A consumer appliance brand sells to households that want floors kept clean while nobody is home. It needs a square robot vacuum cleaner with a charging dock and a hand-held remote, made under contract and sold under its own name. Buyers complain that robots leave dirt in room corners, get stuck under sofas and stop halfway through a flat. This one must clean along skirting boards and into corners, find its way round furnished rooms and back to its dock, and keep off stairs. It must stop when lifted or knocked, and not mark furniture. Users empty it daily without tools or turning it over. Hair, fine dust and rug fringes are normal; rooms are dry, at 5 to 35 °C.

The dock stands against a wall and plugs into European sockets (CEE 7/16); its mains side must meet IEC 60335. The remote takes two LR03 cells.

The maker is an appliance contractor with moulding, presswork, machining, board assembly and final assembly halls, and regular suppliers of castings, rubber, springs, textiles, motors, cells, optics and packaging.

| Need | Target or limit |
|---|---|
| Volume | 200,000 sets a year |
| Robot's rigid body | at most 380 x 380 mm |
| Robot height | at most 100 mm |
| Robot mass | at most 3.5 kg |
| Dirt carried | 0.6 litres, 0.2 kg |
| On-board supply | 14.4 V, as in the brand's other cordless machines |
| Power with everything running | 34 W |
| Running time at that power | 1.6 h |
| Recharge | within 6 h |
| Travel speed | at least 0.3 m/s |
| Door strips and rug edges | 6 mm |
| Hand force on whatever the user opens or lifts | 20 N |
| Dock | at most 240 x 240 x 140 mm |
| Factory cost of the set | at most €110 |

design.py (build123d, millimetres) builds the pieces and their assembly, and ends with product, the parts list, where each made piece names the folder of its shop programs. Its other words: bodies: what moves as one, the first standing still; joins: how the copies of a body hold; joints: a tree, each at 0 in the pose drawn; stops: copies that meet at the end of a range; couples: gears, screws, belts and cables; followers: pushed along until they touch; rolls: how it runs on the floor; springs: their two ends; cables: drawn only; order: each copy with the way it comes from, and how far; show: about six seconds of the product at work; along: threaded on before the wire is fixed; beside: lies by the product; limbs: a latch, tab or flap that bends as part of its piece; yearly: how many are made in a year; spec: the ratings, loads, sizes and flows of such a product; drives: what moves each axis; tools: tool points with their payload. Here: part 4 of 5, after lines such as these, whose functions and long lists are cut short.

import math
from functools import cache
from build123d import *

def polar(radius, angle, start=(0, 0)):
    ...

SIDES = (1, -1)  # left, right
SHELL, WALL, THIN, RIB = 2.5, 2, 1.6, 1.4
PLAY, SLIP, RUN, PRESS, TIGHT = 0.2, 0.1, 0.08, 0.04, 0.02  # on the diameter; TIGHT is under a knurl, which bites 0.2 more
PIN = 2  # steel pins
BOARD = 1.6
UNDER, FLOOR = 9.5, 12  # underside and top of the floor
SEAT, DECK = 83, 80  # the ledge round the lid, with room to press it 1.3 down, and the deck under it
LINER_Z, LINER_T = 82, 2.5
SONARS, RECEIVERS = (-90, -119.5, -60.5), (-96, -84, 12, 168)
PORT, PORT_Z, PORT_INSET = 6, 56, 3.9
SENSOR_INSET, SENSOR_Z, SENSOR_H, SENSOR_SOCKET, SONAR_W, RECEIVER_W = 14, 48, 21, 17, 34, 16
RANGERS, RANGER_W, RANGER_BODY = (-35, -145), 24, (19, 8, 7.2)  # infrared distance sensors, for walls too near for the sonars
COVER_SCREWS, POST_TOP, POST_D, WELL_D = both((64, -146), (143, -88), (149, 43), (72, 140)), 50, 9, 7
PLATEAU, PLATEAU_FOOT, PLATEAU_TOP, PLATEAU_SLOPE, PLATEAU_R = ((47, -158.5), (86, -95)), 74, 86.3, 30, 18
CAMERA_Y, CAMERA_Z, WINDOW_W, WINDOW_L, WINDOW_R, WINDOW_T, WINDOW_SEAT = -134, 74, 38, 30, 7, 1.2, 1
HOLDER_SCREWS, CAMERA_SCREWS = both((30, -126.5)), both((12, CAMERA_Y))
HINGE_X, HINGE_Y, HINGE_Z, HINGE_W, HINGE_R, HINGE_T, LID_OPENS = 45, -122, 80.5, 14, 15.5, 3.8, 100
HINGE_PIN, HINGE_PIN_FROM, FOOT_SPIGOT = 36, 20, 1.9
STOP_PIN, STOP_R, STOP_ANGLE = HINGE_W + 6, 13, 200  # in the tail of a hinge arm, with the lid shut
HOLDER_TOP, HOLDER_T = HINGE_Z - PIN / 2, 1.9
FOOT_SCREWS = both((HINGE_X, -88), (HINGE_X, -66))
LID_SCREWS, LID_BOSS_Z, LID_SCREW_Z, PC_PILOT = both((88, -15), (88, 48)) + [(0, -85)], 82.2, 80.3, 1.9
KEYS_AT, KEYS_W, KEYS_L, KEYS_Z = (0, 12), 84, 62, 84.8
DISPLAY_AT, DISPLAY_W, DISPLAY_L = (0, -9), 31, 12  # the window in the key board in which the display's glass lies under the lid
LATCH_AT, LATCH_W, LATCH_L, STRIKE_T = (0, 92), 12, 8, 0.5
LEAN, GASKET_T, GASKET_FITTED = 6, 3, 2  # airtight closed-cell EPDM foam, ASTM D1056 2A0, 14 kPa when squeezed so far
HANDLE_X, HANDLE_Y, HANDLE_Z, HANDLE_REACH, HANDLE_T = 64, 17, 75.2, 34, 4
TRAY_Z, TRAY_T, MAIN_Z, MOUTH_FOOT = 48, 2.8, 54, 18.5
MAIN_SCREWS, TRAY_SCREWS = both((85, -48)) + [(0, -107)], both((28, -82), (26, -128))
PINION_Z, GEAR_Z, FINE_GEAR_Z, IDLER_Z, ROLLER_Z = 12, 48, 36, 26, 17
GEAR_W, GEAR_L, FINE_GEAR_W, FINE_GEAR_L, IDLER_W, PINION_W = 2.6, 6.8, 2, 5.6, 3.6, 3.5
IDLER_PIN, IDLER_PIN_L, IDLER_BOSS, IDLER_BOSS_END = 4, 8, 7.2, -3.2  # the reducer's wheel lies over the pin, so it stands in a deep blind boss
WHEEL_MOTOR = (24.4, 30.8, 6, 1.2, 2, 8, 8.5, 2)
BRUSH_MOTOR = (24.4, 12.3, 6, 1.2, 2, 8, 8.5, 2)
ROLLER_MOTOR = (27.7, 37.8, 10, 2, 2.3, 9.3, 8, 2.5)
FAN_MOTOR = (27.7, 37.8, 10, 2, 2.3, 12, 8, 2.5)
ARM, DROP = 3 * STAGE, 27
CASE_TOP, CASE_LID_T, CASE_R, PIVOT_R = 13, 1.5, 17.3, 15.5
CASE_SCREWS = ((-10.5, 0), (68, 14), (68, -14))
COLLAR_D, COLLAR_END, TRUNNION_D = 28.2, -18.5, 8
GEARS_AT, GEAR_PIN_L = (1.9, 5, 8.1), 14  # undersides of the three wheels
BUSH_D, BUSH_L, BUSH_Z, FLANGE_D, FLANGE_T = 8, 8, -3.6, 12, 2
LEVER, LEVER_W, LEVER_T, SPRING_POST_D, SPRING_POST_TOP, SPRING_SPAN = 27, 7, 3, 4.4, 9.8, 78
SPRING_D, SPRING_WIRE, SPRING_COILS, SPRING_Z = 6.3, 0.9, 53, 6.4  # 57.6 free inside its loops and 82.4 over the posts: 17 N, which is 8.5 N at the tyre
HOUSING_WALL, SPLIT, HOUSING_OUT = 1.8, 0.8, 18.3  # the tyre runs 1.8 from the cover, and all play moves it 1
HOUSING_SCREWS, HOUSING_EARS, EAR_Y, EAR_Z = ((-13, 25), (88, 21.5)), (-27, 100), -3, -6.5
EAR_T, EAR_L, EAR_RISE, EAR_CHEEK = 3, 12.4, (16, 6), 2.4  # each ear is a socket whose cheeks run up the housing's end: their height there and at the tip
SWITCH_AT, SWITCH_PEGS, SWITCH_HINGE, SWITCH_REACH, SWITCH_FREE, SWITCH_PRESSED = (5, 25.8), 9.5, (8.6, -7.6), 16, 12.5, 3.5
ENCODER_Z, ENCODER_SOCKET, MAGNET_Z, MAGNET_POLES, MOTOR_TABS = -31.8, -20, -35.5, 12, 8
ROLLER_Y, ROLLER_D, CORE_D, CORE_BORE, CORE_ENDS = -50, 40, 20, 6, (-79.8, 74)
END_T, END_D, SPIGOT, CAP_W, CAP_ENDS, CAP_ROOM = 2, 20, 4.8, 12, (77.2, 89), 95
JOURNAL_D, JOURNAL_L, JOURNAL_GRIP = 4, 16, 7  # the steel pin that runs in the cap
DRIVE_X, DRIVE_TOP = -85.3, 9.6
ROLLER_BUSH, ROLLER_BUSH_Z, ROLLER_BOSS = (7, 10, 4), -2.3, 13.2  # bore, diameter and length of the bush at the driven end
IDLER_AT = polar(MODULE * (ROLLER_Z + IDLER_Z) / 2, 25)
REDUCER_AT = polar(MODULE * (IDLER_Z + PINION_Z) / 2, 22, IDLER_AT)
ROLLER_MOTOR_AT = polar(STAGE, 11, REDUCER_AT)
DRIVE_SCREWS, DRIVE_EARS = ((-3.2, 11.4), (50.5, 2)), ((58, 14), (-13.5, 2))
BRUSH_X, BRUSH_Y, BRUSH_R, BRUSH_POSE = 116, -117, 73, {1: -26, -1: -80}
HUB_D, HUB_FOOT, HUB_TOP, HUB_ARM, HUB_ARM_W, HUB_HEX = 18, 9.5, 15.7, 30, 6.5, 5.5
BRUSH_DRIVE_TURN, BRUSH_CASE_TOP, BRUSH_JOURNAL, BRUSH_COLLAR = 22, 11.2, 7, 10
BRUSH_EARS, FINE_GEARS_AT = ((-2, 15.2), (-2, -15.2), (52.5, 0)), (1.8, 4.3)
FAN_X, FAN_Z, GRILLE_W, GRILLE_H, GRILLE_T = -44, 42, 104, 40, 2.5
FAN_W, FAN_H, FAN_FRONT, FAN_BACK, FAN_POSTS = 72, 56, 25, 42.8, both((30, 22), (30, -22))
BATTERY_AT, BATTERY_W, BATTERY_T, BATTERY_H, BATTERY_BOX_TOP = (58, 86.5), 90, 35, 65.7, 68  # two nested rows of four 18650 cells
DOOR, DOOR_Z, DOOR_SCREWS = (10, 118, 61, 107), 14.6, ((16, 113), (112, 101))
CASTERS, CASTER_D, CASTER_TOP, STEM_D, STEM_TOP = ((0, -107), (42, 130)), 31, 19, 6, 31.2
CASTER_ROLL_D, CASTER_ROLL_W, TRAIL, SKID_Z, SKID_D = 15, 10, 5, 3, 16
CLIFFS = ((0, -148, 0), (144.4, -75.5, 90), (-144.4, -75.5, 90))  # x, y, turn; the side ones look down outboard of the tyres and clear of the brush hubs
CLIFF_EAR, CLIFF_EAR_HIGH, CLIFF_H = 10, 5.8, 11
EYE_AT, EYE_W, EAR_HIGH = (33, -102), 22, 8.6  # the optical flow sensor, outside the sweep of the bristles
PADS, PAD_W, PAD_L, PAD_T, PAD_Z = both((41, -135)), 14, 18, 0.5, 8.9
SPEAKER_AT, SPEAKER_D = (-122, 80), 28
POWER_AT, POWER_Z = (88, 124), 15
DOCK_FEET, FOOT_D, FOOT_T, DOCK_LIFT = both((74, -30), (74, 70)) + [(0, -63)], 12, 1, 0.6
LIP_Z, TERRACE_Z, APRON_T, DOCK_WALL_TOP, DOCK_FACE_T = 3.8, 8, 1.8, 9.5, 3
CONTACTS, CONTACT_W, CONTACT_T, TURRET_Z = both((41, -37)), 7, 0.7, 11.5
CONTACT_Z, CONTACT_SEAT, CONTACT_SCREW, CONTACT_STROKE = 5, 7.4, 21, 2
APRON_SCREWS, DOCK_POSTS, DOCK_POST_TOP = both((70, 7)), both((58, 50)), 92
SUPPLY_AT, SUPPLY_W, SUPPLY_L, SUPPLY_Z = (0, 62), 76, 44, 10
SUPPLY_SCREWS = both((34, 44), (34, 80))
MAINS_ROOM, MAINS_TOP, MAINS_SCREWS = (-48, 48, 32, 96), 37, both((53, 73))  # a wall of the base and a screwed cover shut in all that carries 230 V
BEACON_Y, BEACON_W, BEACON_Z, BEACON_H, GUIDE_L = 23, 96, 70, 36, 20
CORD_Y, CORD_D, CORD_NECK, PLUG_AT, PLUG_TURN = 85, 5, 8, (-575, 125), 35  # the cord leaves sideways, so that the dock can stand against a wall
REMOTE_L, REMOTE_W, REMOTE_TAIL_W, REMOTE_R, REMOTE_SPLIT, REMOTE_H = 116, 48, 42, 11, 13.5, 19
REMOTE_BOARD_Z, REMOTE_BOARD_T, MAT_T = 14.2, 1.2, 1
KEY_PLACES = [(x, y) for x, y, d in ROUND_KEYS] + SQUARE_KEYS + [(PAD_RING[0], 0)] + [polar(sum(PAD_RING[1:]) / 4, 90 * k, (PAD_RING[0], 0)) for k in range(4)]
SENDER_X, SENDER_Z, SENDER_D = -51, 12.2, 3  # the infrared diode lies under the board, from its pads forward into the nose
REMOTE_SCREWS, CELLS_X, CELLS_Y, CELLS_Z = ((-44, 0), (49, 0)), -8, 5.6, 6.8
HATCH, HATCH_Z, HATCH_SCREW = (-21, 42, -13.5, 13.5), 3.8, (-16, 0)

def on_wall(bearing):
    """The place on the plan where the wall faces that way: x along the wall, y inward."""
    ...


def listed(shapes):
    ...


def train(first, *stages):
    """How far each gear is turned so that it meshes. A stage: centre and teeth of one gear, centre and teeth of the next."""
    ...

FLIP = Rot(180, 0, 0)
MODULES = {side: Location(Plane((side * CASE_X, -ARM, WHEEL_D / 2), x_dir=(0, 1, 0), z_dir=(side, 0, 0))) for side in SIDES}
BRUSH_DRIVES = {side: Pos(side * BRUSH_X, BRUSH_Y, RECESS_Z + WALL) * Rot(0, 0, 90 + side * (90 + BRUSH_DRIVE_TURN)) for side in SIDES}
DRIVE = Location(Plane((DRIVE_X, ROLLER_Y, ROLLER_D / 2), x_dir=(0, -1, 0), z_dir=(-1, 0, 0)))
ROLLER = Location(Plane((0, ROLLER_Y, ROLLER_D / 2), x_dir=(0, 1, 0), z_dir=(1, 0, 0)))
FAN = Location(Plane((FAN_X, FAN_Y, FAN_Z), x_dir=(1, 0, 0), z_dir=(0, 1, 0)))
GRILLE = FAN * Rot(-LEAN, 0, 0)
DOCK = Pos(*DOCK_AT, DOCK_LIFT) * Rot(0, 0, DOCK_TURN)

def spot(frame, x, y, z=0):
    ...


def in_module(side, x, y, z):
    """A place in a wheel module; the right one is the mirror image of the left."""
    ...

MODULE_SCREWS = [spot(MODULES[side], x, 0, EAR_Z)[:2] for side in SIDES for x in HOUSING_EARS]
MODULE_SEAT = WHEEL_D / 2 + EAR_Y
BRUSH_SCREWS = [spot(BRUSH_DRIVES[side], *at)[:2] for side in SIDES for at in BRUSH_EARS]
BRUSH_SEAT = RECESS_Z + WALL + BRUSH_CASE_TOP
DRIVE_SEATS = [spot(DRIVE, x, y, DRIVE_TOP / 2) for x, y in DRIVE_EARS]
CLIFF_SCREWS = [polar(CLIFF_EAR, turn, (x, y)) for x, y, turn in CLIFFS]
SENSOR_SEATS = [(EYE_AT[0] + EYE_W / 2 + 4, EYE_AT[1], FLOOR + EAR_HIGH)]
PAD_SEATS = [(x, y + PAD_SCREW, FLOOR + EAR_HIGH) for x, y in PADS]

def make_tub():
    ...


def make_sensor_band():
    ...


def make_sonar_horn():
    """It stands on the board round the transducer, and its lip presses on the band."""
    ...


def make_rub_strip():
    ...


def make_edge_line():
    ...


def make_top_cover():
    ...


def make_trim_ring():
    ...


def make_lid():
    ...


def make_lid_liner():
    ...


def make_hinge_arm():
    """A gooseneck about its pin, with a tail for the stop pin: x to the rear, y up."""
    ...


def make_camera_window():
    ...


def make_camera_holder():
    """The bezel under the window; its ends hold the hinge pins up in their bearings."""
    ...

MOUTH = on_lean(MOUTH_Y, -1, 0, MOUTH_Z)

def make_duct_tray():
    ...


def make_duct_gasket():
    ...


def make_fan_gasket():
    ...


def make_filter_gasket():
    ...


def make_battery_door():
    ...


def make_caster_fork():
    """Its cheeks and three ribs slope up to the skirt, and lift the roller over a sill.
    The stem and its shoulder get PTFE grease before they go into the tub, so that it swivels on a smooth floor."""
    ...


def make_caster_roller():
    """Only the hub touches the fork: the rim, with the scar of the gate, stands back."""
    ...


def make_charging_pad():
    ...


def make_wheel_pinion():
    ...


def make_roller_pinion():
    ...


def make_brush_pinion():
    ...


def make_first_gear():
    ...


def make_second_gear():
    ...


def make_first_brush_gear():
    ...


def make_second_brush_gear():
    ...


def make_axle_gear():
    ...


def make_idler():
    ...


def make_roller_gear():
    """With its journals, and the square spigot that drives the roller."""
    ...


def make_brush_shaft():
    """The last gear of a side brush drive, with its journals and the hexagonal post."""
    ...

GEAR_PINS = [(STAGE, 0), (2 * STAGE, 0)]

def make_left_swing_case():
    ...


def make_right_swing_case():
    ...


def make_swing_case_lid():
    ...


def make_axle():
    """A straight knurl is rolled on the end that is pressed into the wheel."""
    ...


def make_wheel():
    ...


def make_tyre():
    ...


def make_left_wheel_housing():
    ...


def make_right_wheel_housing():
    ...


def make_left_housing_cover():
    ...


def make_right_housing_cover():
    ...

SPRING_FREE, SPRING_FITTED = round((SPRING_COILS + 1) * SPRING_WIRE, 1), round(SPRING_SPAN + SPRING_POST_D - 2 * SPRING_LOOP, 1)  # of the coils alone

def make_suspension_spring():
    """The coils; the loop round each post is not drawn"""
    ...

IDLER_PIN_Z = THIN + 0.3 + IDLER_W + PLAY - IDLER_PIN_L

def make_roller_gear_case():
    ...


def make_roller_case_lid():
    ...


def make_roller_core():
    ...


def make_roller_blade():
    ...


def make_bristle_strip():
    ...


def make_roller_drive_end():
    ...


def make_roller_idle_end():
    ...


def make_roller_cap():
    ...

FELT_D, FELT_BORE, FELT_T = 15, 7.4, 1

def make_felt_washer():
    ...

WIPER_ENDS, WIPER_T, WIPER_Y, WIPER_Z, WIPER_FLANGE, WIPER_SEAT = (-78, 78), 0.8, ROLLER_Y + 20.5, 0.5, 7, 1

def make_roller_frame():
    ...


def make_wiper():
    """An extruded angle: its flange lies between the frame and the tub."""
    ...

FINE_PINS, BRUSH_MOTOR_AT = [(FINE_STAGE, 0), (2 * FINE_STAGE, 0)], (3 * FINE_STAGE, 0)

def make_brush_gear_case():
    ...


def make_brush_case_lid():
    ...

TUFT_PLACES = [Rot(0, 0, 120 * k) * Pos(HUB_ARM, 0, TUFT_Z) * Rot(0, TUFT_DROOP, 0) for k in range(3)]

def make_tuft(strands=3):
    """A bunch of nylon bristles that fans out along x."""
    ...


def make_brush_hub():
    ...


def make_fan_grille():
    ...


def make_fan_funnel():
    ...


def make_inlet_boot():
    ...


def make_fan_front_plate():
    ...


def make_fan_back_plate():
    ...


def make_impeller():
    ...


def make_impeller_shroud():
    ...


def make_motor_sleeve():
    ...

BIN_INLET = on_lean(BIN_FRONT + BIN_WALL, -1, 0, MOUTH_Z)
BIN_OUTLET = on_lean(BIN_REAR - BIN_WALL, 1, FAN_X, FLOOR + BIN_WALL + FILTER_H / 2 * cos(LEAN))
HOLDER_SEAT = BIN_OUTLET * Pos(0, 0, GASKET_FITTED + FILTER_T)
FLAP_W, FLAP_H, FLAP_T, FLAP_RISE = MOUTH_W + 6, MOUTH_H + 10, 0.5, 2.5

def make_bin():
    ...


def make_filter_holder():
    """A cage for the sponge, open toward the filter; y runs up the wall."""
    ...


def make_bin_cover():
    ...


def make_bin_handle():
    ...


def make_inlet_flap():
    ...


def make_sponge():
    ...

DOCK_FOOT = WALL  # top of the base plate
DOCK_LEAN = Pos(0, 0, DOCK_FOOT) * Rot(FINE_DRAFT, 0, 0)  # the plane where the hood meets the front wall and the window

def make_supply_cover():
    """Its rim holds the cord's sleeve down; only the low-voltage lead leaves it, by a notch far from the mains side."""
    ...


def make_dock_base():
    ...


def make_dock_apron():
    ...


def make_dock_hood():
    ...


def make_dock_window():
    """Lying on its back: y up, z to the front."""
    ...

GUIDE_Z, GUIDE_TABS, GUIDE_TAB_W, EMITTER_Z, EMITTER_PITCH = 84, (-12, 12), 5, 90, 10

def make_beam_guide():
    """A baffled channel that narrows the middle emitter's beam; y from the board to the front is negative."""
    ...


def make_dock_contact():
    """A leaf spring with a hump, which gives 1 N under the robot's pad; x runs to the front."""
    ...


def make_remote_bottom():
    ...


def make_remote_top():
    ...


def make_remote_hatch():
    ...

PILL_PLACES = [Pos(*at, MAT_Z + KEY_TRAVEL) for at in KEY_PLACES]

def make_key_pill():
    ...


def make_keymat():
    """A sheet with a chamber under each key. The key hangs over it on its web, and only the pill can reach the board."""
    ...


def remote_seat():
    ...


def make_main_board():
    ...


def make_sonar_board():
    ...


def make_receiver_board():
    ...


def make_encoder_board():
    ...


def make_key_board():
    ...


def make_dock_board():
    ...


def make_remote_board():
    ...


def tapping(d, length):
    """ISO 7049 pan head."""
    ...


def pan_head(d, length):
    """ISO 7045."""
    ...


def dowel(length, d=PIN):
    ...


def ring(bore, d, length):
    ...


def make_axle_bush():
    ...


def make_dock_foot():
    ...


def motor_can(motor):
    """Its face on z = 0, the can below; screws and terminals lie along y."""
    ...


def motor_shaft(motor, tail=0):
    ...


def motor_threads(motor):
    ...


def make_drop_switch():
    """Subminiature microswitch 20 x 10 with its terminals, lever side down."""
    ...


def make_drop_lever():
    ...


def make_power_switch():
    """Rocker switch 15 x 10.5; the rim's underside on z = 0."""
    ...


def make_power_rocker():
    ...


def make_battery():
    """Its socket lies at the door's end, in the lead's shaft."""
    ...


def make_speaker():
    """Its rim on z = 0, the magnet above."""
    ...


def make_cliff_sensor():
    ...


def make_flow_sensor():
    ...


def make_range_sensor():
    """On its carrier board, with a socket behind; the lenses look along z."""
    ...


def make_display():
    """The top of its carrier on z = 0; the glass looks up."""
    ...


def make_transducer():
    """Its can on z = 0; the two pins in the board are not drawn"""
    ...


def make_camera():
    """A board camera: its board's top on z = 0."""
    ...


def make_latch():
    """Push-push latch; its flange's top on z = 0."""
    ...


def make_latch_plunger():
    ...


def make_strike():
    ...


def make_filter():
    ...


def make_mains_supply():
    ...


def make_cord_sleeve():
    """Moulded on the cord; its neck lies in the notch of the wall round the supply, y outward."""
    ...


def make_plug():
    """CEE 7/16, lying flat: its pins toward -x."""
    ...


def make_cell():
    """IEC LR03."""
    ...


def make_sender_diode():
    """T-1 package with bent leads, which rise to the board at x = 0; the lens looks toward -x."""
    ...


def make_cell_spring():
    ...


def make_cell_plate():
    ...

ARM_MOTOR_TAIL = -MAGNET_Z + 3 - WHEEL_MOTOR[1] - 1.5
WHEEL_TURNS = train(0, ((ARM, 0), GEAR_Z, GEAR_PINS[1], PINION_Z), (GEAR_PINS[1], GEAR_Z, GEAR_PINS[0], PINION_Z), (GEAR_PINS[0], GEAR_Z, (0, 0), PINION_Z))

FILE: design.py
ROLLER_TURNS = train(0, ((0, 0), ROLLER_Z, IDLER_AT, IDLER_Z), (IDLER_AT, IDLER_Z, REDUCER_AT, PINION_Z), (REDUCER_AT, GEAR_Z, ROLLER_MOTOR_AT, PINION_Z))
BRUSH_TURNS = {side: train(BRUSH_POSE[side] - 90 - side * (90 + BRUSH_DRIVE_TURN), ((0, 0), FINE_GEAR_Z, FINE_PINS[0], PINION_Z), (FINE_PINS[0], FINE_GEAR_Z, FINE_PINS[1], PINION_Z), (FINE_PINS[1], FINE_GEAR_Z, BRUSH_MOTOR_AT, PINION_Z)) for side in SIDES}
HUBS = {side: Pos(side * BRUSH_X, BRUSH_Y) * Rot(0, 0, BRUSH_POSE[side]) for side in SIDES}
UPRIGHT = {1: Location(), -1: FLIP}  # a bought part in the left and the right wheel module
SWITCH_Z = COLLAR_END + WALL + 3.2
SWITCHES = {side: in_module(side, *SWITCH_AT, SWITCH_Z) * UPRIGHT[side] for side in SIDES}
FORKS = [Pos(*at) * Rot(0, 0, 90) for at in CASTERS]
FAN_MOTOR_SEAT = FAN * Pos(0, 0, FAN_BACK + WALL) * FLIP
POWER = Pos(*POWER_AT, POWER_Z) * FLIP
STANDING = Rot(90, 0, 0)  # z to the front
ACROSS = Rot(0, 90, 0)  # z to the left
REMOTE = remote_seat()
PLUG = Pos(*PLUG_AT) * Rot(0, 0, PLUG_TURN)
CELL_L, ROCKER_TILT, WASHER_T = 44.3, 11, 0.5
CELLS = [REMOTE * Pos(CELLS_X, CELLS_Y, CELLS_Z), REMOTE * Pos(CELLS_X + CELL_L, -CELLS_Y, CELLS_Z) * Rot(0, 0, 180)]  # at the minus end, x toward the plus
SLEEVE_X, CORD_Z = MAINS_ROOM[0] + WALL / 2, DOCK_FOOT + CORD_NECK / 2


def sensor_slot(bearing):
    return on_wall(bearing) * Pos(0, SENSOR_INSET + BOARD, SENSOR_Z) * STANDING


def spun(frame, at, z, turn):
    return frame * Pos(*at, z) * Rot(0, 0, turn)


if __name__ == "__main__":
    large_screw, short_screw, long_small_screw, small_screw = tapping(2.9, 9.5), tapping(2.9, 6.5), tapping(2.2, 9.5), tapping(2.2, 6.5)
    assembly = Compound(children=[
        Location() * make_tub(),  # Tub-1
        Location() * make_rub_strip(),  # Rub strip-1
        Location() * make_sensor_band(),  # Sensor band-1
        Location() * make_edge_line(),  # Edge line-1
        Location() * make_top_cover(),  # Top cover-1
        *[Pos(*at, POST_TOP + WALL) * large_screw for at in COVER_SCREWS],  # Cover screw
        Location() * make_trim_ring(),  # Trim ring-1
        Pos(0, CAMERA_Y, PLATEAU_TOP - WINDOW_SEAT) * make_camera_window(),  # Camera window-1
        Location() * make_camera_holder(),  # Camera holder-1
        *[Pos(*at, HOLDER_TOP - HOLDER_T) * FLIP * small_screw for at in HOLDER_SCREWS],  # Holder screw
        Pos(0, CAMERA_Y, CAMERA_Z) * make_camera(),  # Camera-1
        *[Pos(*at, CAMERA_Z - 1) * FLIP * small_screw for at in CAMERA_SCREWS],  # Camera screw
        Pos(*LATCH_AT, DECK) * make_latch(),  # Latch-1
        Pos(*LATCH_AT, DECK) * make_latch_plunger(),  # Latch plunger-1

        Location() * make_lid(),  # Lid-1
        Location() * make_lid_liner(),  # Lid liner-1
        *[Pos(*at, LID_SCREW_Z) * FLIP * small_screw for at in LID_SCREWS],  # Lid screw
        Pos(*KEYS_AT, KEYS_Z + BOARD) * FLIP * make_key_board(),  # Key board-1
        Pos(*DISPLAY_AT, KEYS_Z) * make_display(),  # Display-1
        Pos(*LATCH_AT, LINER_Z - STRIKE_T) * make_strike(),  # Strike-1
        *[Location(Plane.YZ) * Pos(HINGE_Y, HINGE_Z, side * HINGE_X - HINGE_W / 2) * make_hinge_arm() for side in SIDES],  # Hinge arm
        *[Pos(*at, LINER_Z - HINGE_T) * FLIP * small_screw for at in FOOT_SCREWS],  # Hinge screw
        *[Pos(side * HINGE_PIN_FROM, HINGE_Y, HINGE_Z) * Rot(0, side * 90, 0) * dowel(HINGE_PIN) for side in SIDES],  # Hinge pin
        *[Pos(side * HINGE_X - STOP_PIN / 2, *polar(STOP_R, STOP_ANGLE, (HINGE_Y, HINGE_Z))) * ACROSS * dowel(STOP_PIN) for side in SIDES],  # Stop pin

        Location() * make_bin(),  # Bin-1
        Location() * make_bin_cover(),  # Bin cover-1
        Location() * make_bin_handle(),  # Bin handle-1
        *[Pos(side * (HANDLE_X - 0.3) - 4, HANDLE_Y, HANDLE_Z) * ACROSS * dowel(8) for side in SIDES],  # Handle pin
        BIN_INLET * Pos(0, FLAP_RISE) * make_inlet_flap(),  # Inlet flap-1
        BIN_OUTLET * Pos(0, 0, GASKET_FITTED - GASKET_T) * make_filter_gasket(),  # Filter gasket-1
        BIN_OUTLET * Pos(0, 0, GASKET_FITTED) * make_filter(),  # Filter-1
        HOLDER_SEAT * make_sponge(),  # Sponge-1
        HOLDER_SEAT * make_filter_holder(),  # Filter holder-1

        Location() * make_duct_tray(),  # Duct tray-1
        MOUTH * make_duct_gasket(),  # Duct gasket-1
        *[Pos(*at, TRAY_Z + TRAY_T) * large_screw for at in TRAY_SCREWS],  # Tray screw
        Pos(0, 0, MAIN_Z) * make_main_board(),  # Main board-1
        *[Pos(*at, MAIN_Z + BOARD) * large_screw for at in MAIN_SCREWS],  # Board screw
        *[sensor_slot(bearing) * make_sonar_board() for bearing in SONARS],  # Sonar board
        *[sensor_slot(bearing) * make_receiver_board() for bearing in RECEIVERS],  # Receiver board
        *[sensor_slot(bearing) * Pos(0, PORT_Z - SENSOR_Z, BOARD) * make_transducer() for bearing in SONARS],  # Transducer
        *[sensor_slot(bearing) * Pos(0, PORT_Z - SENSOR_Z, BOARD) * make_sonar_horn() for bearing in SONARS],  # Sonar horn
        *[sensor_slot(bearing) * make_range_sensor() for bearing in RANGERS],  # Range sensor
        *[Pos(x, y, FLOOR) * Rot(0, 0, turn) * make_cliff_sensor() for x, y, turn in CLIFFS],  # Cliff sensor
        *[Pos(*at, FLOOR + CLIFF_EAR_HIGH + WALL) * small_screw for at in CLIFF_SCREWS],  # Cliff screw
        Pos(*EYE_AT, FLOOR) * make_flow_sensor(),  # Flow sensor-1
        *[Pos(x, y, z + WALL) * large_screw for x, y, z in SENSOR_SEATS],  # Sensor screw
        *[Pos(*at) * Rot(0, 0, 90) * make_charging_pad() for at in PADS],  # Charging pad
        *[Pos(x, y, z + PAD_T) * short_screw for x, y, z in PAD_SEATS],  # Pad screw
        Pos(*SPEAKER_AT, FLOOR + 1) * make_speaker(),  # Speaker-1
        POWER * make_power_switch(),  # Power switch-1
        POWER * Pos(0, 0, 0.75) * Rot(0, -ROCKER_TILT, 0) * make_power_rocker(),  # Power rocker-1
        Pos(*BATTERY_AT, FLOOR) * make_battery(),  # Battery-1
        Location() * make_battery_door(),  # Battery door-1
        *[Pos(*at, DOOR_Z - WALL) * FLIP * large_screw for at in DOOR_SCREWS],  # Door screw

        *[fork * make_caster_fork() for fork in FORKS],  # Caster fork
        *[fork * Pos(TRAIL, 0, CASTER_ROLL_D / 2) * STANDING * make_caster_roller() for fork in FORKS],  # Caster roller
        *[fork * Pos(TRAIL, 7, CASTER_ROLL_D / 2) * STANDING * dowel(14) for fork in FORKS],  # Caster pin
        *[Pos(*at, STEM_TOP) * ring(3.2, 9, 0.8) for at in CASTERS],  # Caster washer
        *[Pos(*at, STEM_TOP + 0.8) * large_screw for at in CASTERS],  # Caster screw

        MODULES[1] * make_left_wheel_housing(),  # Left wheel housing-1
        MODULES[-1] * make_right_wheel_housing(),  # Right wheel housing-1
        MODULES[1] * make_left_housing_cover(),  # Left housing cover-1
        MODULES[-1] * make_right_housing_cover(),  # Right housing cover-1
        *[in_module(side, *at, SPLIT + HOUSING_WALL) * long_small_screw for side in SIDES for at in HOUSING_SCREWS],  # Housing screw
        *[Pos(*at, MODULE_SEAT + EAR_T) * large_screw for at in MODULE_SCREWS],  # Module screw
        *[SWITCHES[side] * make_drop_switch() for side in SIDES],  # Drop switch
        *[SWITCHES[side] * Pos(*SWITCH_HINGE) * Rot(0, 0, SWITCH_PRESSED) * make_drop_lever() for side in SIDES],  # Drop lever
        *[in_module(side, (SPRING_SPAN - SPRING_FITTED) / 2, LEVER, SPRING_Z) * ACROSS * make_suspension_spring() for side in SIDES],  # Suspension spring
        *[in_module(side, x, LEVER, SPRING_POST_TOP) * ring(2.7, 6, WASHER_T) for side in SIDES for x in (0, SPRING_SPAN)],  # Post washer
        *[in_module(side, x, LEVER, SPRING_POST_TOP + WASHER_T) * small_screw for side in SIDES for x in (0, SPRING_SPAN)],  # Post screw
        MODULES[1] * make_left_swing_case(),  # Left swing case-1
        MODULES[-1] * make_right_swing_case(),  # Right swing case-1
        *[MODULES[side] * make_swing_case_lid() for side in SIDES],  # Swing case lid
        *[in_module(side, *at, CASE_TOP + CASE_LID_T) * small_screw for side in SIDES for at in CASE_SCREWS],  # Case screw
        *[MODULES[side] * motor_can(WHEEL_MOTOR) for side in SIDES],  # Wheel motor
        *[MODULES[side] * motor_shaft(WHEEL_MOTOR, ARM_MOTOR_TAIL) for side in SIDES],  # Wheel motor shaft
        *[in_module(side, 0, way * WHEEL_MOTOR[6], THIN) * pan_head(2, 4) for side in SIDES for way in SIDES],  # Wheel motor screw
        *[in_module(side, 0, 0, ENCODER_Z) * FLIP * make_encoder_board() for side in SIDES],  # Encoder board
        *[in_module(side, 0, 0, MAGNET_Z) * FLIP * ring(WHEEL_MOTOR[4] - TIGHT, 14, 3) for side in SIDES],  # Encoder magnet
        *[spun(MODULES[side], (0, 0), THIN + 0.1, WHEEL_TURNS[3]) * make_wheel_pinion() for side in SIDES],  # Wheel pinion

        *[in_module(side, *at, z) * dowel(GEAR_PIN_L) for side in SIDES for at, z in zip(GEAR_PINS, (0, CASE_TOP + CASE_LID_T - GEAR_PIN_L))],  # Gear pin
        *[spun(MODULES[side], GEAR_PINS[0], GEARS_AT[0], WHEEL_TURNS[2]) * make_first_gear() for side in SIDES],  # First gear
        *[spun(MODULES[side], GEAR_PINS[1], GEARS_AT[1], WHEEL_TURNS[1]) * make_second_gear() for side in SIDES],  # Second gear
        *[in_module(side, ARM, 0, GEARS_AT[2]) * make_axle_gear() for side in SIDES],  # Axle gear
        *[in_module(side, ARM, 0, BUSH_Z) * make_axle_bush() for side in SIDES],  # Axle bush
        *[in_module(side, ARM, 0, 0) * make_axle() for side in SIDES],  # Axle
        *[in_module(side, ARM, 0, 0) * make_wheel() for side in SIDES],  # Wheel
        *[in_module(side, ARM, 0, 0) * make_tyre() for side in SIDES],  # Tyre

        DRIVE * make_roller_gear_case(),  # Roller gear case-1
        DRIVE * make_roller_case_lid(),  # Roller case lid-1
        *[DRIVE * Pos(*at, DRIVE_TOP + CASE_LID_T) * small_screw for at in DRIVE_SCREWS],  # Roller case screw
        *[Pos(x, y, z + WALL) * large_screw for x, y, z in DRIVE_SEATS],  # Roller drive screw
        DRIVE * Pos(*ROLLER_MOTOR_AT) * motor_can(ROLLER_MOTOR),  # Roller motor-1
        DRIVE * Pos(*ROLLER_MOTOR_AT) * motor_shaft(ROLLER_MOTOR),  # Roller motor shaft-1
        *[DRIVE * Pos(*ROLLER_MOTOR_AT) * Pos(0, way * ROLLER_MOTOR[6], THIN) * pan_head(2.5, 5) for way in SIDES],  # Roller motor screw
        spun(DRIVE, ROLLER_MOTOR_AT, ROLLER_MOTOR[5] - PINION_W, ROLLER_TURNS[3]) * make_roller_pinion(),  # Roller pinion-1
        DRIVE * Pos(*REDUCER_AT, 0) * dowel(11),  # Reducer pin-1
        spun(DRIVE, REDUCER_AT, THIN + 0.3 + GEAR_L, ROLLER_TURNS[2]) * FLIP * make_first_gear(),  # First gear-3
        DRIVE * Pos(*IDLER_AT, IDLER_PIN_Z) * dowel(IDLER_PIN_L, IDLER_PIN),  # Idler pin-1
        DRIVE * Pos(0, 0, ROLLER_BUSH_Z) * ring(*ROLLER_BUSH),  # Roller bush-1
        spun(DRIVE, IDLER_AT, THIN + 0.3, ROLLER_TURNS[1]) * make_idler(),  # Idler-1
        DRIVE * make_roller_gear(),  # Roller gear-1
        ROLLER * make_roller_core(),  # Roller core-1
        *[ROLLER * Rot(0, 0, turn) * make_roller_blade() for turn in (90, 270)],  # Roller blade
        *[ROLLER * Rot(0, 0, turn) * make_bristle_strip() for turn in (0, 180)],  # Bristle strip
        ROLLER * Pos(0, 0, CORE_ENDS[0]) * FLIP * make_roller_drive_end(),  # Roller drive end-1
        ROLLER * Pos(0, 0, CORE_ENDS[1]) * make_roller_idle_end(),  # Roller idle end-1
        ROLLER * Pos(0, 0, CORE_ENDS[1] + END_T - JOURNAL_GRIP) * dowel(JOURNAL_L, JOURNAL_D),  # Roller pin-1
        ROLLER * make_roller_cap(),  # Roller cap-1
        *[place * make_felt_washer() for place in (ROLLER * Pos(0, 0, CORE_ENDS[0] - END_T - FELT_T), ROLLER * Pos(0, 0, CORE_ENDS[1] + END_T), *(HUBS[side] * Pos(0, 0, HUB_TOP) for side in SIDES))],  # Felt washer
        Location() * make_roller_frame(),  # Roller frame-1
        Pos(0, WIPER_Y) * Location(Plane.YZ) * make_wiper(),  # Wiper-1

        *[BRUSH_DRIVES[side] * make_brush_gear_case() for side in SIDES],  # Brush gear case
        *[BRUSH_DRIVES[side] * make_brush_case_lid() for side in SIDES],  # Brush case lid
        *[Pos(*at, BRUSH_SEAT + CASE_LID_T) * large_screw for at in BRUSH_SCREWS],  # Brush drive screw
        *[BRUSH_DRIVES[side] * Pos(*BRUSH_MOTOR_AT, BRUSH_CASE_TOP + CASE_LID_T) * FLIP * motor_can(BRUSH_MOTOR) for side in SIDES],  # Brush motor
        *[BRUSH_DRIVES[side] * Pos(*BRUSH_MOTOR_AT, BRUSH_CASE_TOP + CASE_LID_T) * FLIP * motor_shaft(BRUSH_MOTOR) for side in SIDES],  # Brush motor shaft
        *[BRUSH_DRIVES[side] * Pos(BRUSH_MOTOR_AT[0], way * BRUSH_MOTOR[6], BRUSH_CASE_TOP) * FLIP * pan_head(2, 4) for side in SIDES for way in SIDES],  # Brush motor screw
        *[spun(BRUSH_DRIVES[side], BRUSH_MOTOR_AT, BRUSH_CASE_TOP - 0.3 - PINION_W, BRUSH_TURNS[side][3]) * make_brush_pinion() for side in SIDES],  # Brush pinion
        *[BRUSH_DRIVES[side] * Pos(*at, 0.35) * dowel(12) for side in SIDES for at in FINE_PINS],  # Brush gear pin
        *[spun(BRUSH_DRIVES[side], FINE_PINS[1], FINE_GEARS_AT[1] + FINE_GEAR_L, BRUSH_TURNS[side][2]) * FLIP * make_first_brush_gear() for side in SIDES],  # First brush gear
        *[spun(BRUSH_DRIVES[side], FINE_PINS[0], FINE_GEARS_AT[0] + FINE_GEAR_L, BRUSH_TURNS[side][1]) * FLIP * make_second_brush_gear() for side in SIDES],  # Second brush gear
        *[spun(BRUSH_DRIVES[side], (0, 0), 0, BRUSH_TURNS[side][0]) * make_brush_shaft() for side in SIDES],  # Brush shaft
        *[HUBS[side] * make_brush_hub() for side in SIDES],  # Brush hub
        *[HUBS[side] * place * make_tuft() for side in SIDES for place in TUFT_PLACES],  # Tuft
        *[HUBS[side] * Pos(0, 0, HUB_FOOT) * FLIP * long_small_screw for side in SIDES],  # Hub screw

        GRILLE * Pos(0, 0, -GRILLE_T - GASKET_T) * make_fan_gasket(),  # Fan gasket-1
        GRILLE * make_fan_grille(),  # Fan grille-1
        FAN * make_fan_funnel(),  # Fan funnel-1
        FAN * make_inlet_boot(),  # Inlet boot-1
        FAN * make_fan_front_plate(),  # Fan front plate-1
        FAN * make_fan_back_plate(),  # Fan back plate-1
        *[FAN * Pos(*at, FAN_BACK + WALL) * large_screw for at in FAN_POSTS],  # Fan case screw
        FAN * make_impeller(),  # Impeller-1
        FAN * make_impeller_shroud(),  # Impeller shroud-1
        FAN_MOTOR_SEAT * motor_can(FAN_MOTOR),  # Fan motor-1
        FAN_MOTOR_SEAT * motor_shaft(FAN_MOTOR),  # Fan motor shaft-1
        *[FAN_MOTOR_SEAT * Pos(0, way * FAN_MOTOR[6], WALL) * pan_head(2.5, 5) for way in SIDES],  # Fan motor screw
        FAN * make_motor_sleeve(),  # Motor sleeve-1

        DOCK * make_dock_base(),  # Dock base-1
        *[DOCK * Pos(*at, FOOT_T - DOCK_LIFT) * make_dock_foot() for at in DOCK_FEET],  # Dock foot
        DOCK * make_dock_apron(),  # Dock apron-1
        *[DOCK * Pos(*at, TERRACE_Z) * small_screw for at in APRON_SCREWS],  # Apron screw
        *[DOCK * Pos(x, 0) * Rot(0, 0, -90) * make_dock_contact() for x, y in CONTACTS],  # Dock contact
        *[DOCK * Pos(x, CONTACT_SCREW, CONTACT_SEAT + CONTACT_T) * small_screw for x, y in CONTACTS],  # Contact screw
        DOCK * Pos(*SUPPLY_AT, SUPPLY_Z) * make_mains_supply(),  # Mains supply-1
        *[DOCK * Pos(*at, SUPPLY_Z + BOARD) * large_screw for at in SUPPLY_SCREWS],  # Supply screw
        DOCK * make_supply_cover(),  # Supply cover-1
        *[DOCK * Pos(*at, SUPPLY_Z + WALL) * large_screw for at in MAINS_SCREWS],  # Supply cover screw
        DOCK * Pos(0, BEACON_Y + BOARD, BEACON_Z) * STANDING * make_dock_board(),  # Dock board-1
        DOCK * Pos(0, BEACON_Y, GUIDE_Z) * make_beam_guide(),  # Beam guide-1
        DOCK * make_dock_hood(),  # Dock hood-1
        DOCK * DOCK_LEAN * STANDING * make_dock_window(),  # Dock window-1
        *[DOCK * Pos(*at, DOCK_POST_TOP - WALL) * FLIP * large_screw for at in DOCK_POSTS],  # Hood screw
        DOCK * Pos(SLEEVE_X, CORD_Y, CORD_Z) * Rot(0, 0, 90) * make_cord_sleeve(),  # Cord sleeve-1
        PLUG * make_plug(),  # Mains plug-1

        REMOTE * make_remote_bottom(),  # Remote bottom-1
        REMOTE * Pos(0, 0, REMOTE_BOARD_Z) * make_remote_board(),  # Remote board-1
        REMOTE * Pos(SENDER_X, 0, SENDER_Z) * make_sender_diode(),  # Sender diode-1
        REMOTE * make_keymat(),  # Keymat-1
        *[REMOTE * place * make_key_pill() for place in PILL_PLACES],  # Key pill
        REMOTE * make_remote_top(),  # Remote top-1
        *[REMOTE * Pos(*at, REMOTE_SPLIT - 4) * FLIP * small_screw for at in REMOTE_SCREWS],  # Remote screw
        *[cell * make_cell_spring() for cell in CELLS],  # Cell spring
        *[cell * Pos(CELL_L, 0) * Rot(0, 0, 180) * make_cell_plate() for cell in CELLS],  # Cell plate
        *[cell * ACROSS * make_cell() for cell in CELLS],  # Cell
        REMOTE * make_remote_hatch(),  # Remote hatch-1
        REMOTE * Pos(*HATCH_SCREW, HATCH_Z - 1.5) * FLIP * small_screw,  # Hatch screw-1
    ])


# ---------------------------------------------------------------- product

HANDS = {1: "left", -1: "right"}
UP, DOWN, LEFT, RIGHT, FRONT, REAR = (0, 0, 1), (0, 0, -1), (1, 0, 0), (-1, 0, 0), (0, -1, 0), (0, 1, 0)
BLACK, GLOSS, GREY, WHITE = "#1c1c1e plastic", "#0b0b0d plastic", "#77797d plastic", "#ecebe4 plastic"


def made(material, finish, *names, **more):
    return {name: {"folder": name.lower().replace(" ", "_"), "material": material, "finish": finish, **more} for name in names}


def bought(what, *names, **more):
    return {name: {"bought": what, **more} for name in names}


def knurled_pins(length, where, *names, d=PIN):
    """The knurl stands 0.2 over the diameter and bites into the moulded hole; it is not drawn"""
    return bought(f"hardened ground steel pin {d} x {length}, knurled {where}", *names, material="stainless steel 420", finish="steel", grams=round(d * d * length / 160, 2))


def motor_parts(name, what, motor, grams):
    return {**bought(what, name, material="steel", finish="zinc steel", grams=grams, threads=motor_threads(motor)), **bought(what, name + " shaft", material="steel", finish="steel", grams=round(motor[4] ** 2 * (motor[1] + motor[5]) / 160, 1))}


def copies(name, count, first=1):
    return [f"{name}-{k}" for k in range(first, first + count)]


def own(side, name, count=1):
    """The copies of one side; the left ones come first."""
    return copies(name, count, 1 + count * (side < 0))


def one(side, name):
    return own(side, name)[0]


def handed(side, name):
    return f"{HANDS[side].capitalize()} {name}-1"


def aim(frame, way):
    return tuple(Vector(spot(frame, *way)) - frame.position)


def put(what, way=None, travel=30, **more):
    return {"put": listed(what), **({"from": way, "travel": travel} if way else {}), **more}


def hinge(name, on, at, axis, **more):
    return {"name": name, "type": "hinge", "on": on, "moves": name, "at": at, "axis": axis, **more}


def meshed(gear, driver, teeth_of_gear, teeth_of_driver, *between):
    return {"follows": gear, "drive": driver, "ratio": -teeth_of_driver / teeth_of_gear, "between": between}


PIECES = {
    **made("ABS", BLACK, "Tub", "Duct tray", "Battery door", "Lid liner", "Left wheel housing", "Right wheel housing", "Left housing cover", "Right housing cover",
           "Filter holder", "Fan grille", "Fan funnel", "Fan front plate", "Roller drive end", "Roller idle end", "Beam guide", "Remote bottom", "Remote top", "Remote hatch"),
    **made("ABS", GLOSS, "Top cover", "Trim ring"),
    **made("ABS V0", BLACK, "Dock base", "Supply cover"),
    **made("ABS V0", GLOSS, "Dock apron", "Dock hood"),
    **made("ABS", GREY, "Wheel", "Roller frame", "Roller core"),
    **made("ABS", WHITE, "Impeller", "Impeller shroud"),
    **made("ABS", "#c9cbd0 paint", "Edge line", "Camera holder"),
    **made("ABS", "clear", "Bin", "Bin cover", "Bin handle"),
    **made("PC", GLOSS, "Sensor band"),  # a black that lets infrared and deep red through, as in the dock's window
    **made("PC V0", GLOSS, "Dock window"),
    **made("PC", GLOSS, "Lid"),
    **made("acrylic", "clear", "Camera window"),
    **made("PA6-GF30", BLACK, "Left swing case", "Right swing case", "Swing case lid", "Roller gear case", "Roller case lid", "Brush gear case", "Brush case lid", "Fan back plate", "Hinge arm"),
    **made("acetal (POM)", WHITE, "First gear", "Second gear", "Axle gear", "Roller gear", "First brush gear", "Brush shaft"),
    **made("PA6", WHITE, "Idler", "Second brush gear"),
    **made("acetal (POM)", GREY, "Caster roller", "Roller cap"),
    **made("PA6", BLACK, "Caster fork"),
    **made("TPE", "#3d3f44 plastic", "Rub strip"),
    **made("TPU", "#55575b plastic", "Tyre"),
    **made("TPU", "#c9b13a plastic", "Brush hub"),
    **made("rubber EPDM", "black rubber", "Inlet boot", "Motor sleeve", "Sonar horn", "Wiper", "Inlet flap", "Roller blade"),
    **made("silicone", "#9a9ca1 plastic", "Keymat"),
    **made("foam", "#2a2a2a plastic", "Duct gasket", "Fan gasket", "Filter gasket"),  # closed-cell EPDM foam
    **made("foam", "#4a4a4a plastic", "Sponge"),  # open-cell polyurethane filter foam
    **made("felt", "#8a8a86 plastic", "Felt washer"),
    **made("brass C360", "brass", "Wheel pinion", "Roller pinion", "Brush pinion"),
    **made("cold-heading steel C10C", "nickel", "Axle"),
    **made("stainless steel 304", "stainless steel", "Suspension spring"),
    **made("brass C260", "nickel", "Charging pad"),
    **made("phosphor bronze", "nickel", "Dock contact", flexible=True),
    **made("FR4", "green", "Main board", "Sonar board", "Receiver board", "Encoder board", "Key board", "Dock board", "Remote board"),
    **bought("TAPPING 2.9x9.5", "Cover screw", "Tray screw", "Board screw", "Sensor screw", "Door screw", "Caster screw", "Module screw", "Roller drive screw", "Brush drive screw", "Fan case screw", "Hood screw", "Supply screw", "Supply cover screw"),
    **bought("TAPPING 2.9x6.5", "Pad screw"),
    **bought("TAPPING 2.2x9.5", "Housing screw", "Hub screw"),  # a hub is keyed on its hexagon, so its screw takes no torque
    **bought("TAPPING 2.2x6.5", "Camera screw", "Cliff screw", "Holder screw", "Lid screw", "Hinge screw", "Post screw", "Case screw", "Roller case screw", "Apron screw", "Contact screw", "Remote screw", "Hatch screw"),
    **bought("ISO7045 M2x4 with locking patch", "Wheel motor screw", "Brush motor screw"),
    **bought("ISO7045 M2.5x5 with locking patch", "Roller motor screw", "Fan motor screw"),
    **knurled_pins(HINGE_PIN, "near one end", "Hinge pin"),
    **knurled_pins(STOP_PIN, "in the middle", "Stop pin"),
    **knurled_pins(14, "at one end", "Caster pin"),
    **knurled_pins(GEAR_PIN_L, "at one end", "Gear pin"),
    **knurled_pins(12, "at one end", "Brush gear pin"),
    **knurled_pins(11, "at one end", "Reducer pin"),
    **knurled_pins(8, "at one end", "Handle pin"),
    **knurled_pins(IDLER_PIN_L, "at one end", "Idler pin", d=IDLER_PIN),
    **knurled_pins(JOURNAL_L, "at one end", "Roller pin", d=JOURNAL_D),
    **bought("ISO7089 M2.5", "Post washer"),
    **bought("large or penny washer ISO7093 M3, 9 x 0.8, zinc steel", "Caster washer", material="mild steel", finish="zinc steel", grams=0.35),
    **bought("sintered bronze bush 4 x 8 x 8 with flange 12 x 2", "Axle bush", material="sintered bronze SINT-A50, oil-soaked", finish="bronze", grams=2.8),
    **bought("sintered bronze bush 7 x 10 x 4", "Roller bush", material="sintered bronze SINT-A50, oil-soaked", finish="bronze", grams=1.1),
    **bought("FOOT 12x1", "Dock foot"),
    **bought("CELL AAA", "Cell"),
    **bought("conductive carbon pill 3.5 x 0.5 for rubber keys", "Key pill", material="carbon-filled silicone", finish="black rubber", grams=0.01),
    **motor_parts("Wheel motor", "brushed DC motor 370 with a knurled shaft at both ends, 14.4 V, 6000 rpm at 2.7 mN m, stall 12 mN m at 0.7 A", WHEEL_MOTOR, 51),
    **motor_parts("Roller motor", "brushed DC motor 385 with knurled shaft, 14.4 V, 7400 rpm at 9 mN m, stall 50 mN m at 3.3 A", ROLLER_MOTOR, 75),
    **motor_parts("Brush motor", "brushed DC motor 300 with knurled shaft, 14.4 V, 4800 rpm at 1.1 mN m, stall 5 mN m at 0.25 A", BRUSH_MOTOR, 22),
    **motor_parts("Fan motor", "brushed DC motor 385 with knurled shaft, 14.4 V, 13000 rpm at 7 mN m, stall 50 mN m at 5.6 A", FAN_MOTOR, 75),
    **bought(f"ferrite encoder magnet, {MAGNET_POLES} poles, 14 x 3, with a nylon hub for a 2 mm shaft", "Encoder magnet", material="bonded ferrite", finish=BLACK, grams=1.7),
    **bought("wheel-drop lever microswitch 20 x 10, 30 V 0.1 A", "Drop switch", material="pbt", finish="black plastic", grams=1.6),
    **bought("wheel-drop lever microswitch 20 x 10, 30 V 0.1 A", "Drop lever", material="stainless steel 301", finish="stainless steel", grams=0.15),
    **bought("snap-in rocker switch for a 13.5 x 8.5 cut-out, 24 V 6 A", "Power switch", material="pa66", finish="black plastic", grams=1.4),
    **bought("snap-in rocker switch for a 13.5 x 8.5 cut-out, 24 V 6 A", "Power rocker", material="pa66", finish="black plastic", grams=0.5),
    **bought("snap-in magnetic push latch 12 x 8, 6 N, 6 mm travel", "Latch", material="acetal", finish="black plastic", grams=1.5),
    **bought("snap-in magnetic push latch 12 x 8, 6 N, 6 mm travel", "Latch plunger", material="acetal with magnet", finish="black plastic", grams=1),
    **bought("self-adhesive steel strike plate 14 x 10 x 0.5", "Strike", material="steel", finish="zinc steel", grams=0.5),
    **bought("lithium-ion battery pack 14.4 V 4400 mAh, 4S2P, with protection circuit, thermistor and socket", "Battery", material="cells in shrink sleeve", finish="#2d5fa8 plastic", grams=400),
    **bought("voice loudspeaker 28 mm, 8 ohm, 1 W", "Speaker", material="steel", finish="zinc steel", grams=6),
    **bought("infrared distance sensor module 3.3 V 10 mA", "Cliff sensor", material="ABS", finish="black plastic", grams=3),
    **bought("infrared distance sensor 15 to 150 mm on a carrier board, 5 V 17 mA", "Range sensor", material="ABS", finish="black plastic", grams=4),
    **bought("ultrasonic transducer 40 kHz, 10 x 7, sender and receiver", "Transducer", material="aluminium", finish="black plastic", grams=0.7),
    **bought("infrared diode 3 mm, 940 nm, 100 mA", "Sender diode", material="epoxy", finish=GREY, grams=0.15),
    **bought("OLED display module 0.91 inch, I2C, 3.3 V 20 mA", "Display", material="glass on FR4", finish="black plastic", grams=2.5),
    **bought("optical flow sensor module with lens 3.3 V 20 mA", "Flow sensor", material="ABS", finish="black plastic", grams=8),
    **bought("VGA board camera with wide-angle lens 3.3 V 40 mA", "Camera", material="FR4", finish="black plastic", grams=4),
    **bought("pleated HEPA 11 filter cartridge 90 x 51 x 10, 0.018 m2", "Filter", material="filter paper", finish=WHITE, grams=14),
    **bought("nylon bristle tuft, 0.15 mm filament, heat-set with a droop", "Tuft", material="nylon bristles", finish="#c9b13a plastic", grams=0.3, flexible=True),
    **bought("nylon strip brush with dovetail back, 14 high", "Bristle strip", material="nylon bristles", finish=BLACK, grams=4, flexible=True),
    **bought("open frame power supply 230 V to 19 V, limited to 1.5 A, 29 W, fused, class II", "Mains supply", material="FR4", finish="green", grams=70),
    **bought("moulded cord sleeve for a 5 mm cord", "Cord sleeve", material="PVC", finish="black rubber", grams=2),
    **bought("moulded mains plug CEE 7/16, 250 V 2.5 A", "Mains plug", material="PVC", finish="black plastic", grams=18),
    **bought("AAA battery contact with conical spring 6 long when free, solder tail", "Cell spring", material="spring steel", finish="nickel", grams=0.3),
    **bought("AAA battery contact plate, solder tail", "Cell plate", material="steel", finish="nickel", grams=0.3),
}

PILLS = copies("Key pill", len(KEY_PLACES))
BODIES = {
    "chassis": ["Tub-1"],
    "lid": ["Lid-1", "Lid liner-1", "Key board-1", "Display-1", "Strike-1", *copies("Lid screw", 5), *copies("Hinge arm", 2), *copies("Hinge screw", 4), *copies("Hinge pin", 2), *copies("Stop pin", 2)],
    "latch": ["Latch plunger-1"],
    "rocker": ["Power rocker-1"],
    "bin": ["Bin-1", "Bin cover-1", *copies("Handle pin", 2), "Inlet flap-1", "Filter-1", "Filter gasket-1", "Sponge-1", "Filter holder-1"],
    "handle": ["Bin handle-1"],
    "remote": ["Remote bottom-1", "Remote board-1", "Sender diode-1", "Keymat-1", *PILLS, "Remote top-1", "Remote hatch-1", "Hatch screw-1", *(name for piece in ("Remote screw", "Cell spring", "Cell plate", "Cell") for name in copies(piece, 2))],
    "roller": ["Roller gear-1", "Roller core-1", "Roller drive end-1", "Roller idle end-1", "Roller pin-1", *(name for piece in ("Roller blade", "Bristle strip", "Felt washer") for name in copies(piece, 2))],
    "idler": ["Idler-1"],
    "reducer": ["First gear-3"],
    "roller rotor": ["Roller motor shaft-1", "Roller pinion-1"],
    "fan": ["Fan motor shaft-1", "Impeller-1", "Impeller shroud-1"],
}
REMOTE_UP, LID_OPEN = aim(REMOTE, UP), {"lid": LID_OPENS}
JOINTS = [
    hinge("lid", "chassis", (0, HINGE_Y, HINGE_Z), LEFT, range=[0, LID_OPENS], holds_by=["Latch plunger-1", "Strike-1"]),
    {"name": "remote", "type": "slide", "on": "lid", "moves": "remote", "at": spot(REMOTE, 0, 0), "axis": REMOTE_UP, "range": [0, 260], "loose": True},
    {"name": "latch", "type": "slide", "on": "chassis", "moves": "latch", "at": (*LATCH_AT, DECK), "axis": DOWN, "range": [-6, 1.2], "holds_by": ["Latch plunger-1", "Latch-1"], "after": LID_OPEN},
    hinge("rocker", "chassis", spot(POWER, 0, 0, 0.75), aim(POWER, REAR), range=[0, 2 * ROCKER_TILT], holds_by=["Power rocker-1", "Power switch-1"]),
    {"name": "bin", "type": "slide", "on": "chassis", "moves": "bin", "at": (0, HANDLE_Y, FLOOR), "axis": UP, "range": [0, 100], "comes_out": True, "holds_by": "hand", "after": LID_OPEN},  # its weight and the gaskets' friction keep it down
    hinge("handle", "bin", (0, HANDLE_Y, HANDLE_Z), LEFT, range=[0, 180], holds_by="hand", after=LID_OPEN),
    hinge("roller", "chassis", spot(DRIVE, 0, 0), LEFT),
    hinge("idler", "chassis", spot(DRIVE, *IDLER_AT), LEFT),
    hinge("reducer", "chassis", spot(DRIVE, *REDUCER_AT), LEFT),
    hinge("roller rotor", "chassis", spot(DRIVE, *ROLLER_MOTOR_AT), LEFT),
    hinge("fan", "chassis", spot(FAN, 0, 0, FAN_BACK), REAR),
]
COUPLES = [
    meshed("idler", "roller", IDLER_Z, ROLLER_Z, "Idler-1", "Roller gear-1"),
    meshed("reducer", "idler", PINION_Z, IDLER_Z, "First gear-3", "Idler-1"),
    meshed("roller rotor", "reducer", PINION_Z, GEAR_Z, "Roller pinion-1", "First gear-3"),
]
DRIVES = [  # the peaks of roller, fan and wheels are at their bridges' current limits
    {"joint": "roller", "by": ["Roller motor-1", "Roller motor shaft-1"], "rated": 0.04, "peak": 0.1, "speed": 7800},
    {"joint": "fan", "by": ["Fan motor-1", "Fan motor shaft-1"], "rated": 0.007, "peak": 0.019, "speed": 78000},
]
JOINS = [  # the welds are ultrasonic, and their ridges are not drawn; window, strike, gaskets and felts are held by adhesive tape
    ["Camera window-1", "Top cover-1", "glue"], ["Latch-1", "Top cover-1", "snap"], ["Trim ring-1", "Top cover-1", "snap"],
    ["Display-1", "Key board-1", "solder"], ["Strike-1", "Lid liner-1", "glue"], ["Bin cover-1", "Bin-1", "snap"], ["Inlet flap-1", "Bin-1", "glue"], ["Filter gasket-1", "Filter-1", "glue"],
    ["Duct gasket-1", "Duct tray-1", "glue"], ["Fan gasket-1", "Fan grille-1", "glue"], ["Fan grille-1", "Fan funnel-1", "weld"],
    ["Inlet boot-1", "Fan funnel-1", "press"], ["Inlet boot-1", "Fan front plate-1", "press"], ["Motor sleeve-1", "Fan motor-1", "press"],
    ["Impeller-1", "Fan motor shaft-1", "press"], ["Impeller shroud-1", "Impeller-1", "weld"],
    ["Speaker-1", "Tub-1", "glue"], ["Power switch-1", "Tub-1", "snap"], ["Roller frame-1", "Tub-1", "snap"], ["Wiper-1", "Roller frame-1", "glue"],
    ["Roller pinion-1", "Roller motor shaft-1", "press"], ["Reducer pin-1", "Roller gear case-1", "press"], ["Idler pin-1", "Roller gear case-1", "press"], ["Roller bush-1", "Roller gear case-1", "press"], ["Roller pin-1", "Roller idle end-1", "press"],
    ["Roller drive end-1", "Roller core-1", "weld"], ["Roller idle end-1", "Roller core-1", "weld"], ["Felt washer-1", "Roller drive end-1", "glue"], ["Felt washer-2", "Roller idle end-1", "glue"],
    ["Dock window-1", "Dock hood-1", "glue"], ["Beam guide-1", "Dock board-1", "glue"], *[[foot, "Dock base-1", "glue"] for foot in copies("Dock foot", len(DOCK_FEET))],
    *[[f"{name}-{k}", f"Sonar board-{k}", how] for k in (1, 2, 3) for name, how in (("Transducer", "solder"), ("Sonar horn", "glue"))],
    *[["Keymat-1", pill, "overmould"] for pill in PILLS],
    *[[name, "Remote board-1", "solder"] for name in copies("Cell spring", 2) + copies("Cell plate", 2) + ["Sender diode-1"]],
]
STOPS = [{"joint": "lid", "at": 0, "between": ["Strike-1", "Latch plunger-1"]}, {"joint": "lid", "at": LID_OPENS, "between": ["Stop pin-1", "Top cover-1"]},
         *[{"joint": "handle", "at": at, "between": ["Bin handle-1", "Bin cover-1"]} for at in (0, 180)], {"joint": "bin", "at": 0, "between": ["Bin-1", "Tub-1"]}]
FOLLOWERS, SPRINGS, WHEELS, BENCH = [], [], [], []

for k, (end, fork) in enumerate(zip(("front", "rear"), FORKS), 1):
    BODIES[f"{end} caster"], BODIES[f"{end} caster roller"] = [f"Caster {name}-{k}" for name in ("fork", "pin", "washer", "screw")], [f"Caster roller-{k}"]
    JOINTS += [hinge(f"{end} caster", "chassis", spot(fork, 0, 0, CASTER_TOP), UP), hinge(f"{end} caster roller", f"{end} caster", spot(fork, TRAIL, 0, CASTER_ROLL_D / 2), LEFT)]
    JOINS += [[f"Caster pin-{k}", f"Caster fork-{k}", "press"]]
    WHEELS += [[f"{end} caster roller", f"Caster roller-{k}"]]
    BENCH += [{"group": f"{end} caster", "steps": [put(f"Caster fork-{k}"), put(f"Caster roller-{k}", DOWN), put(f"Caster pin-{k}", LEFT)]}]
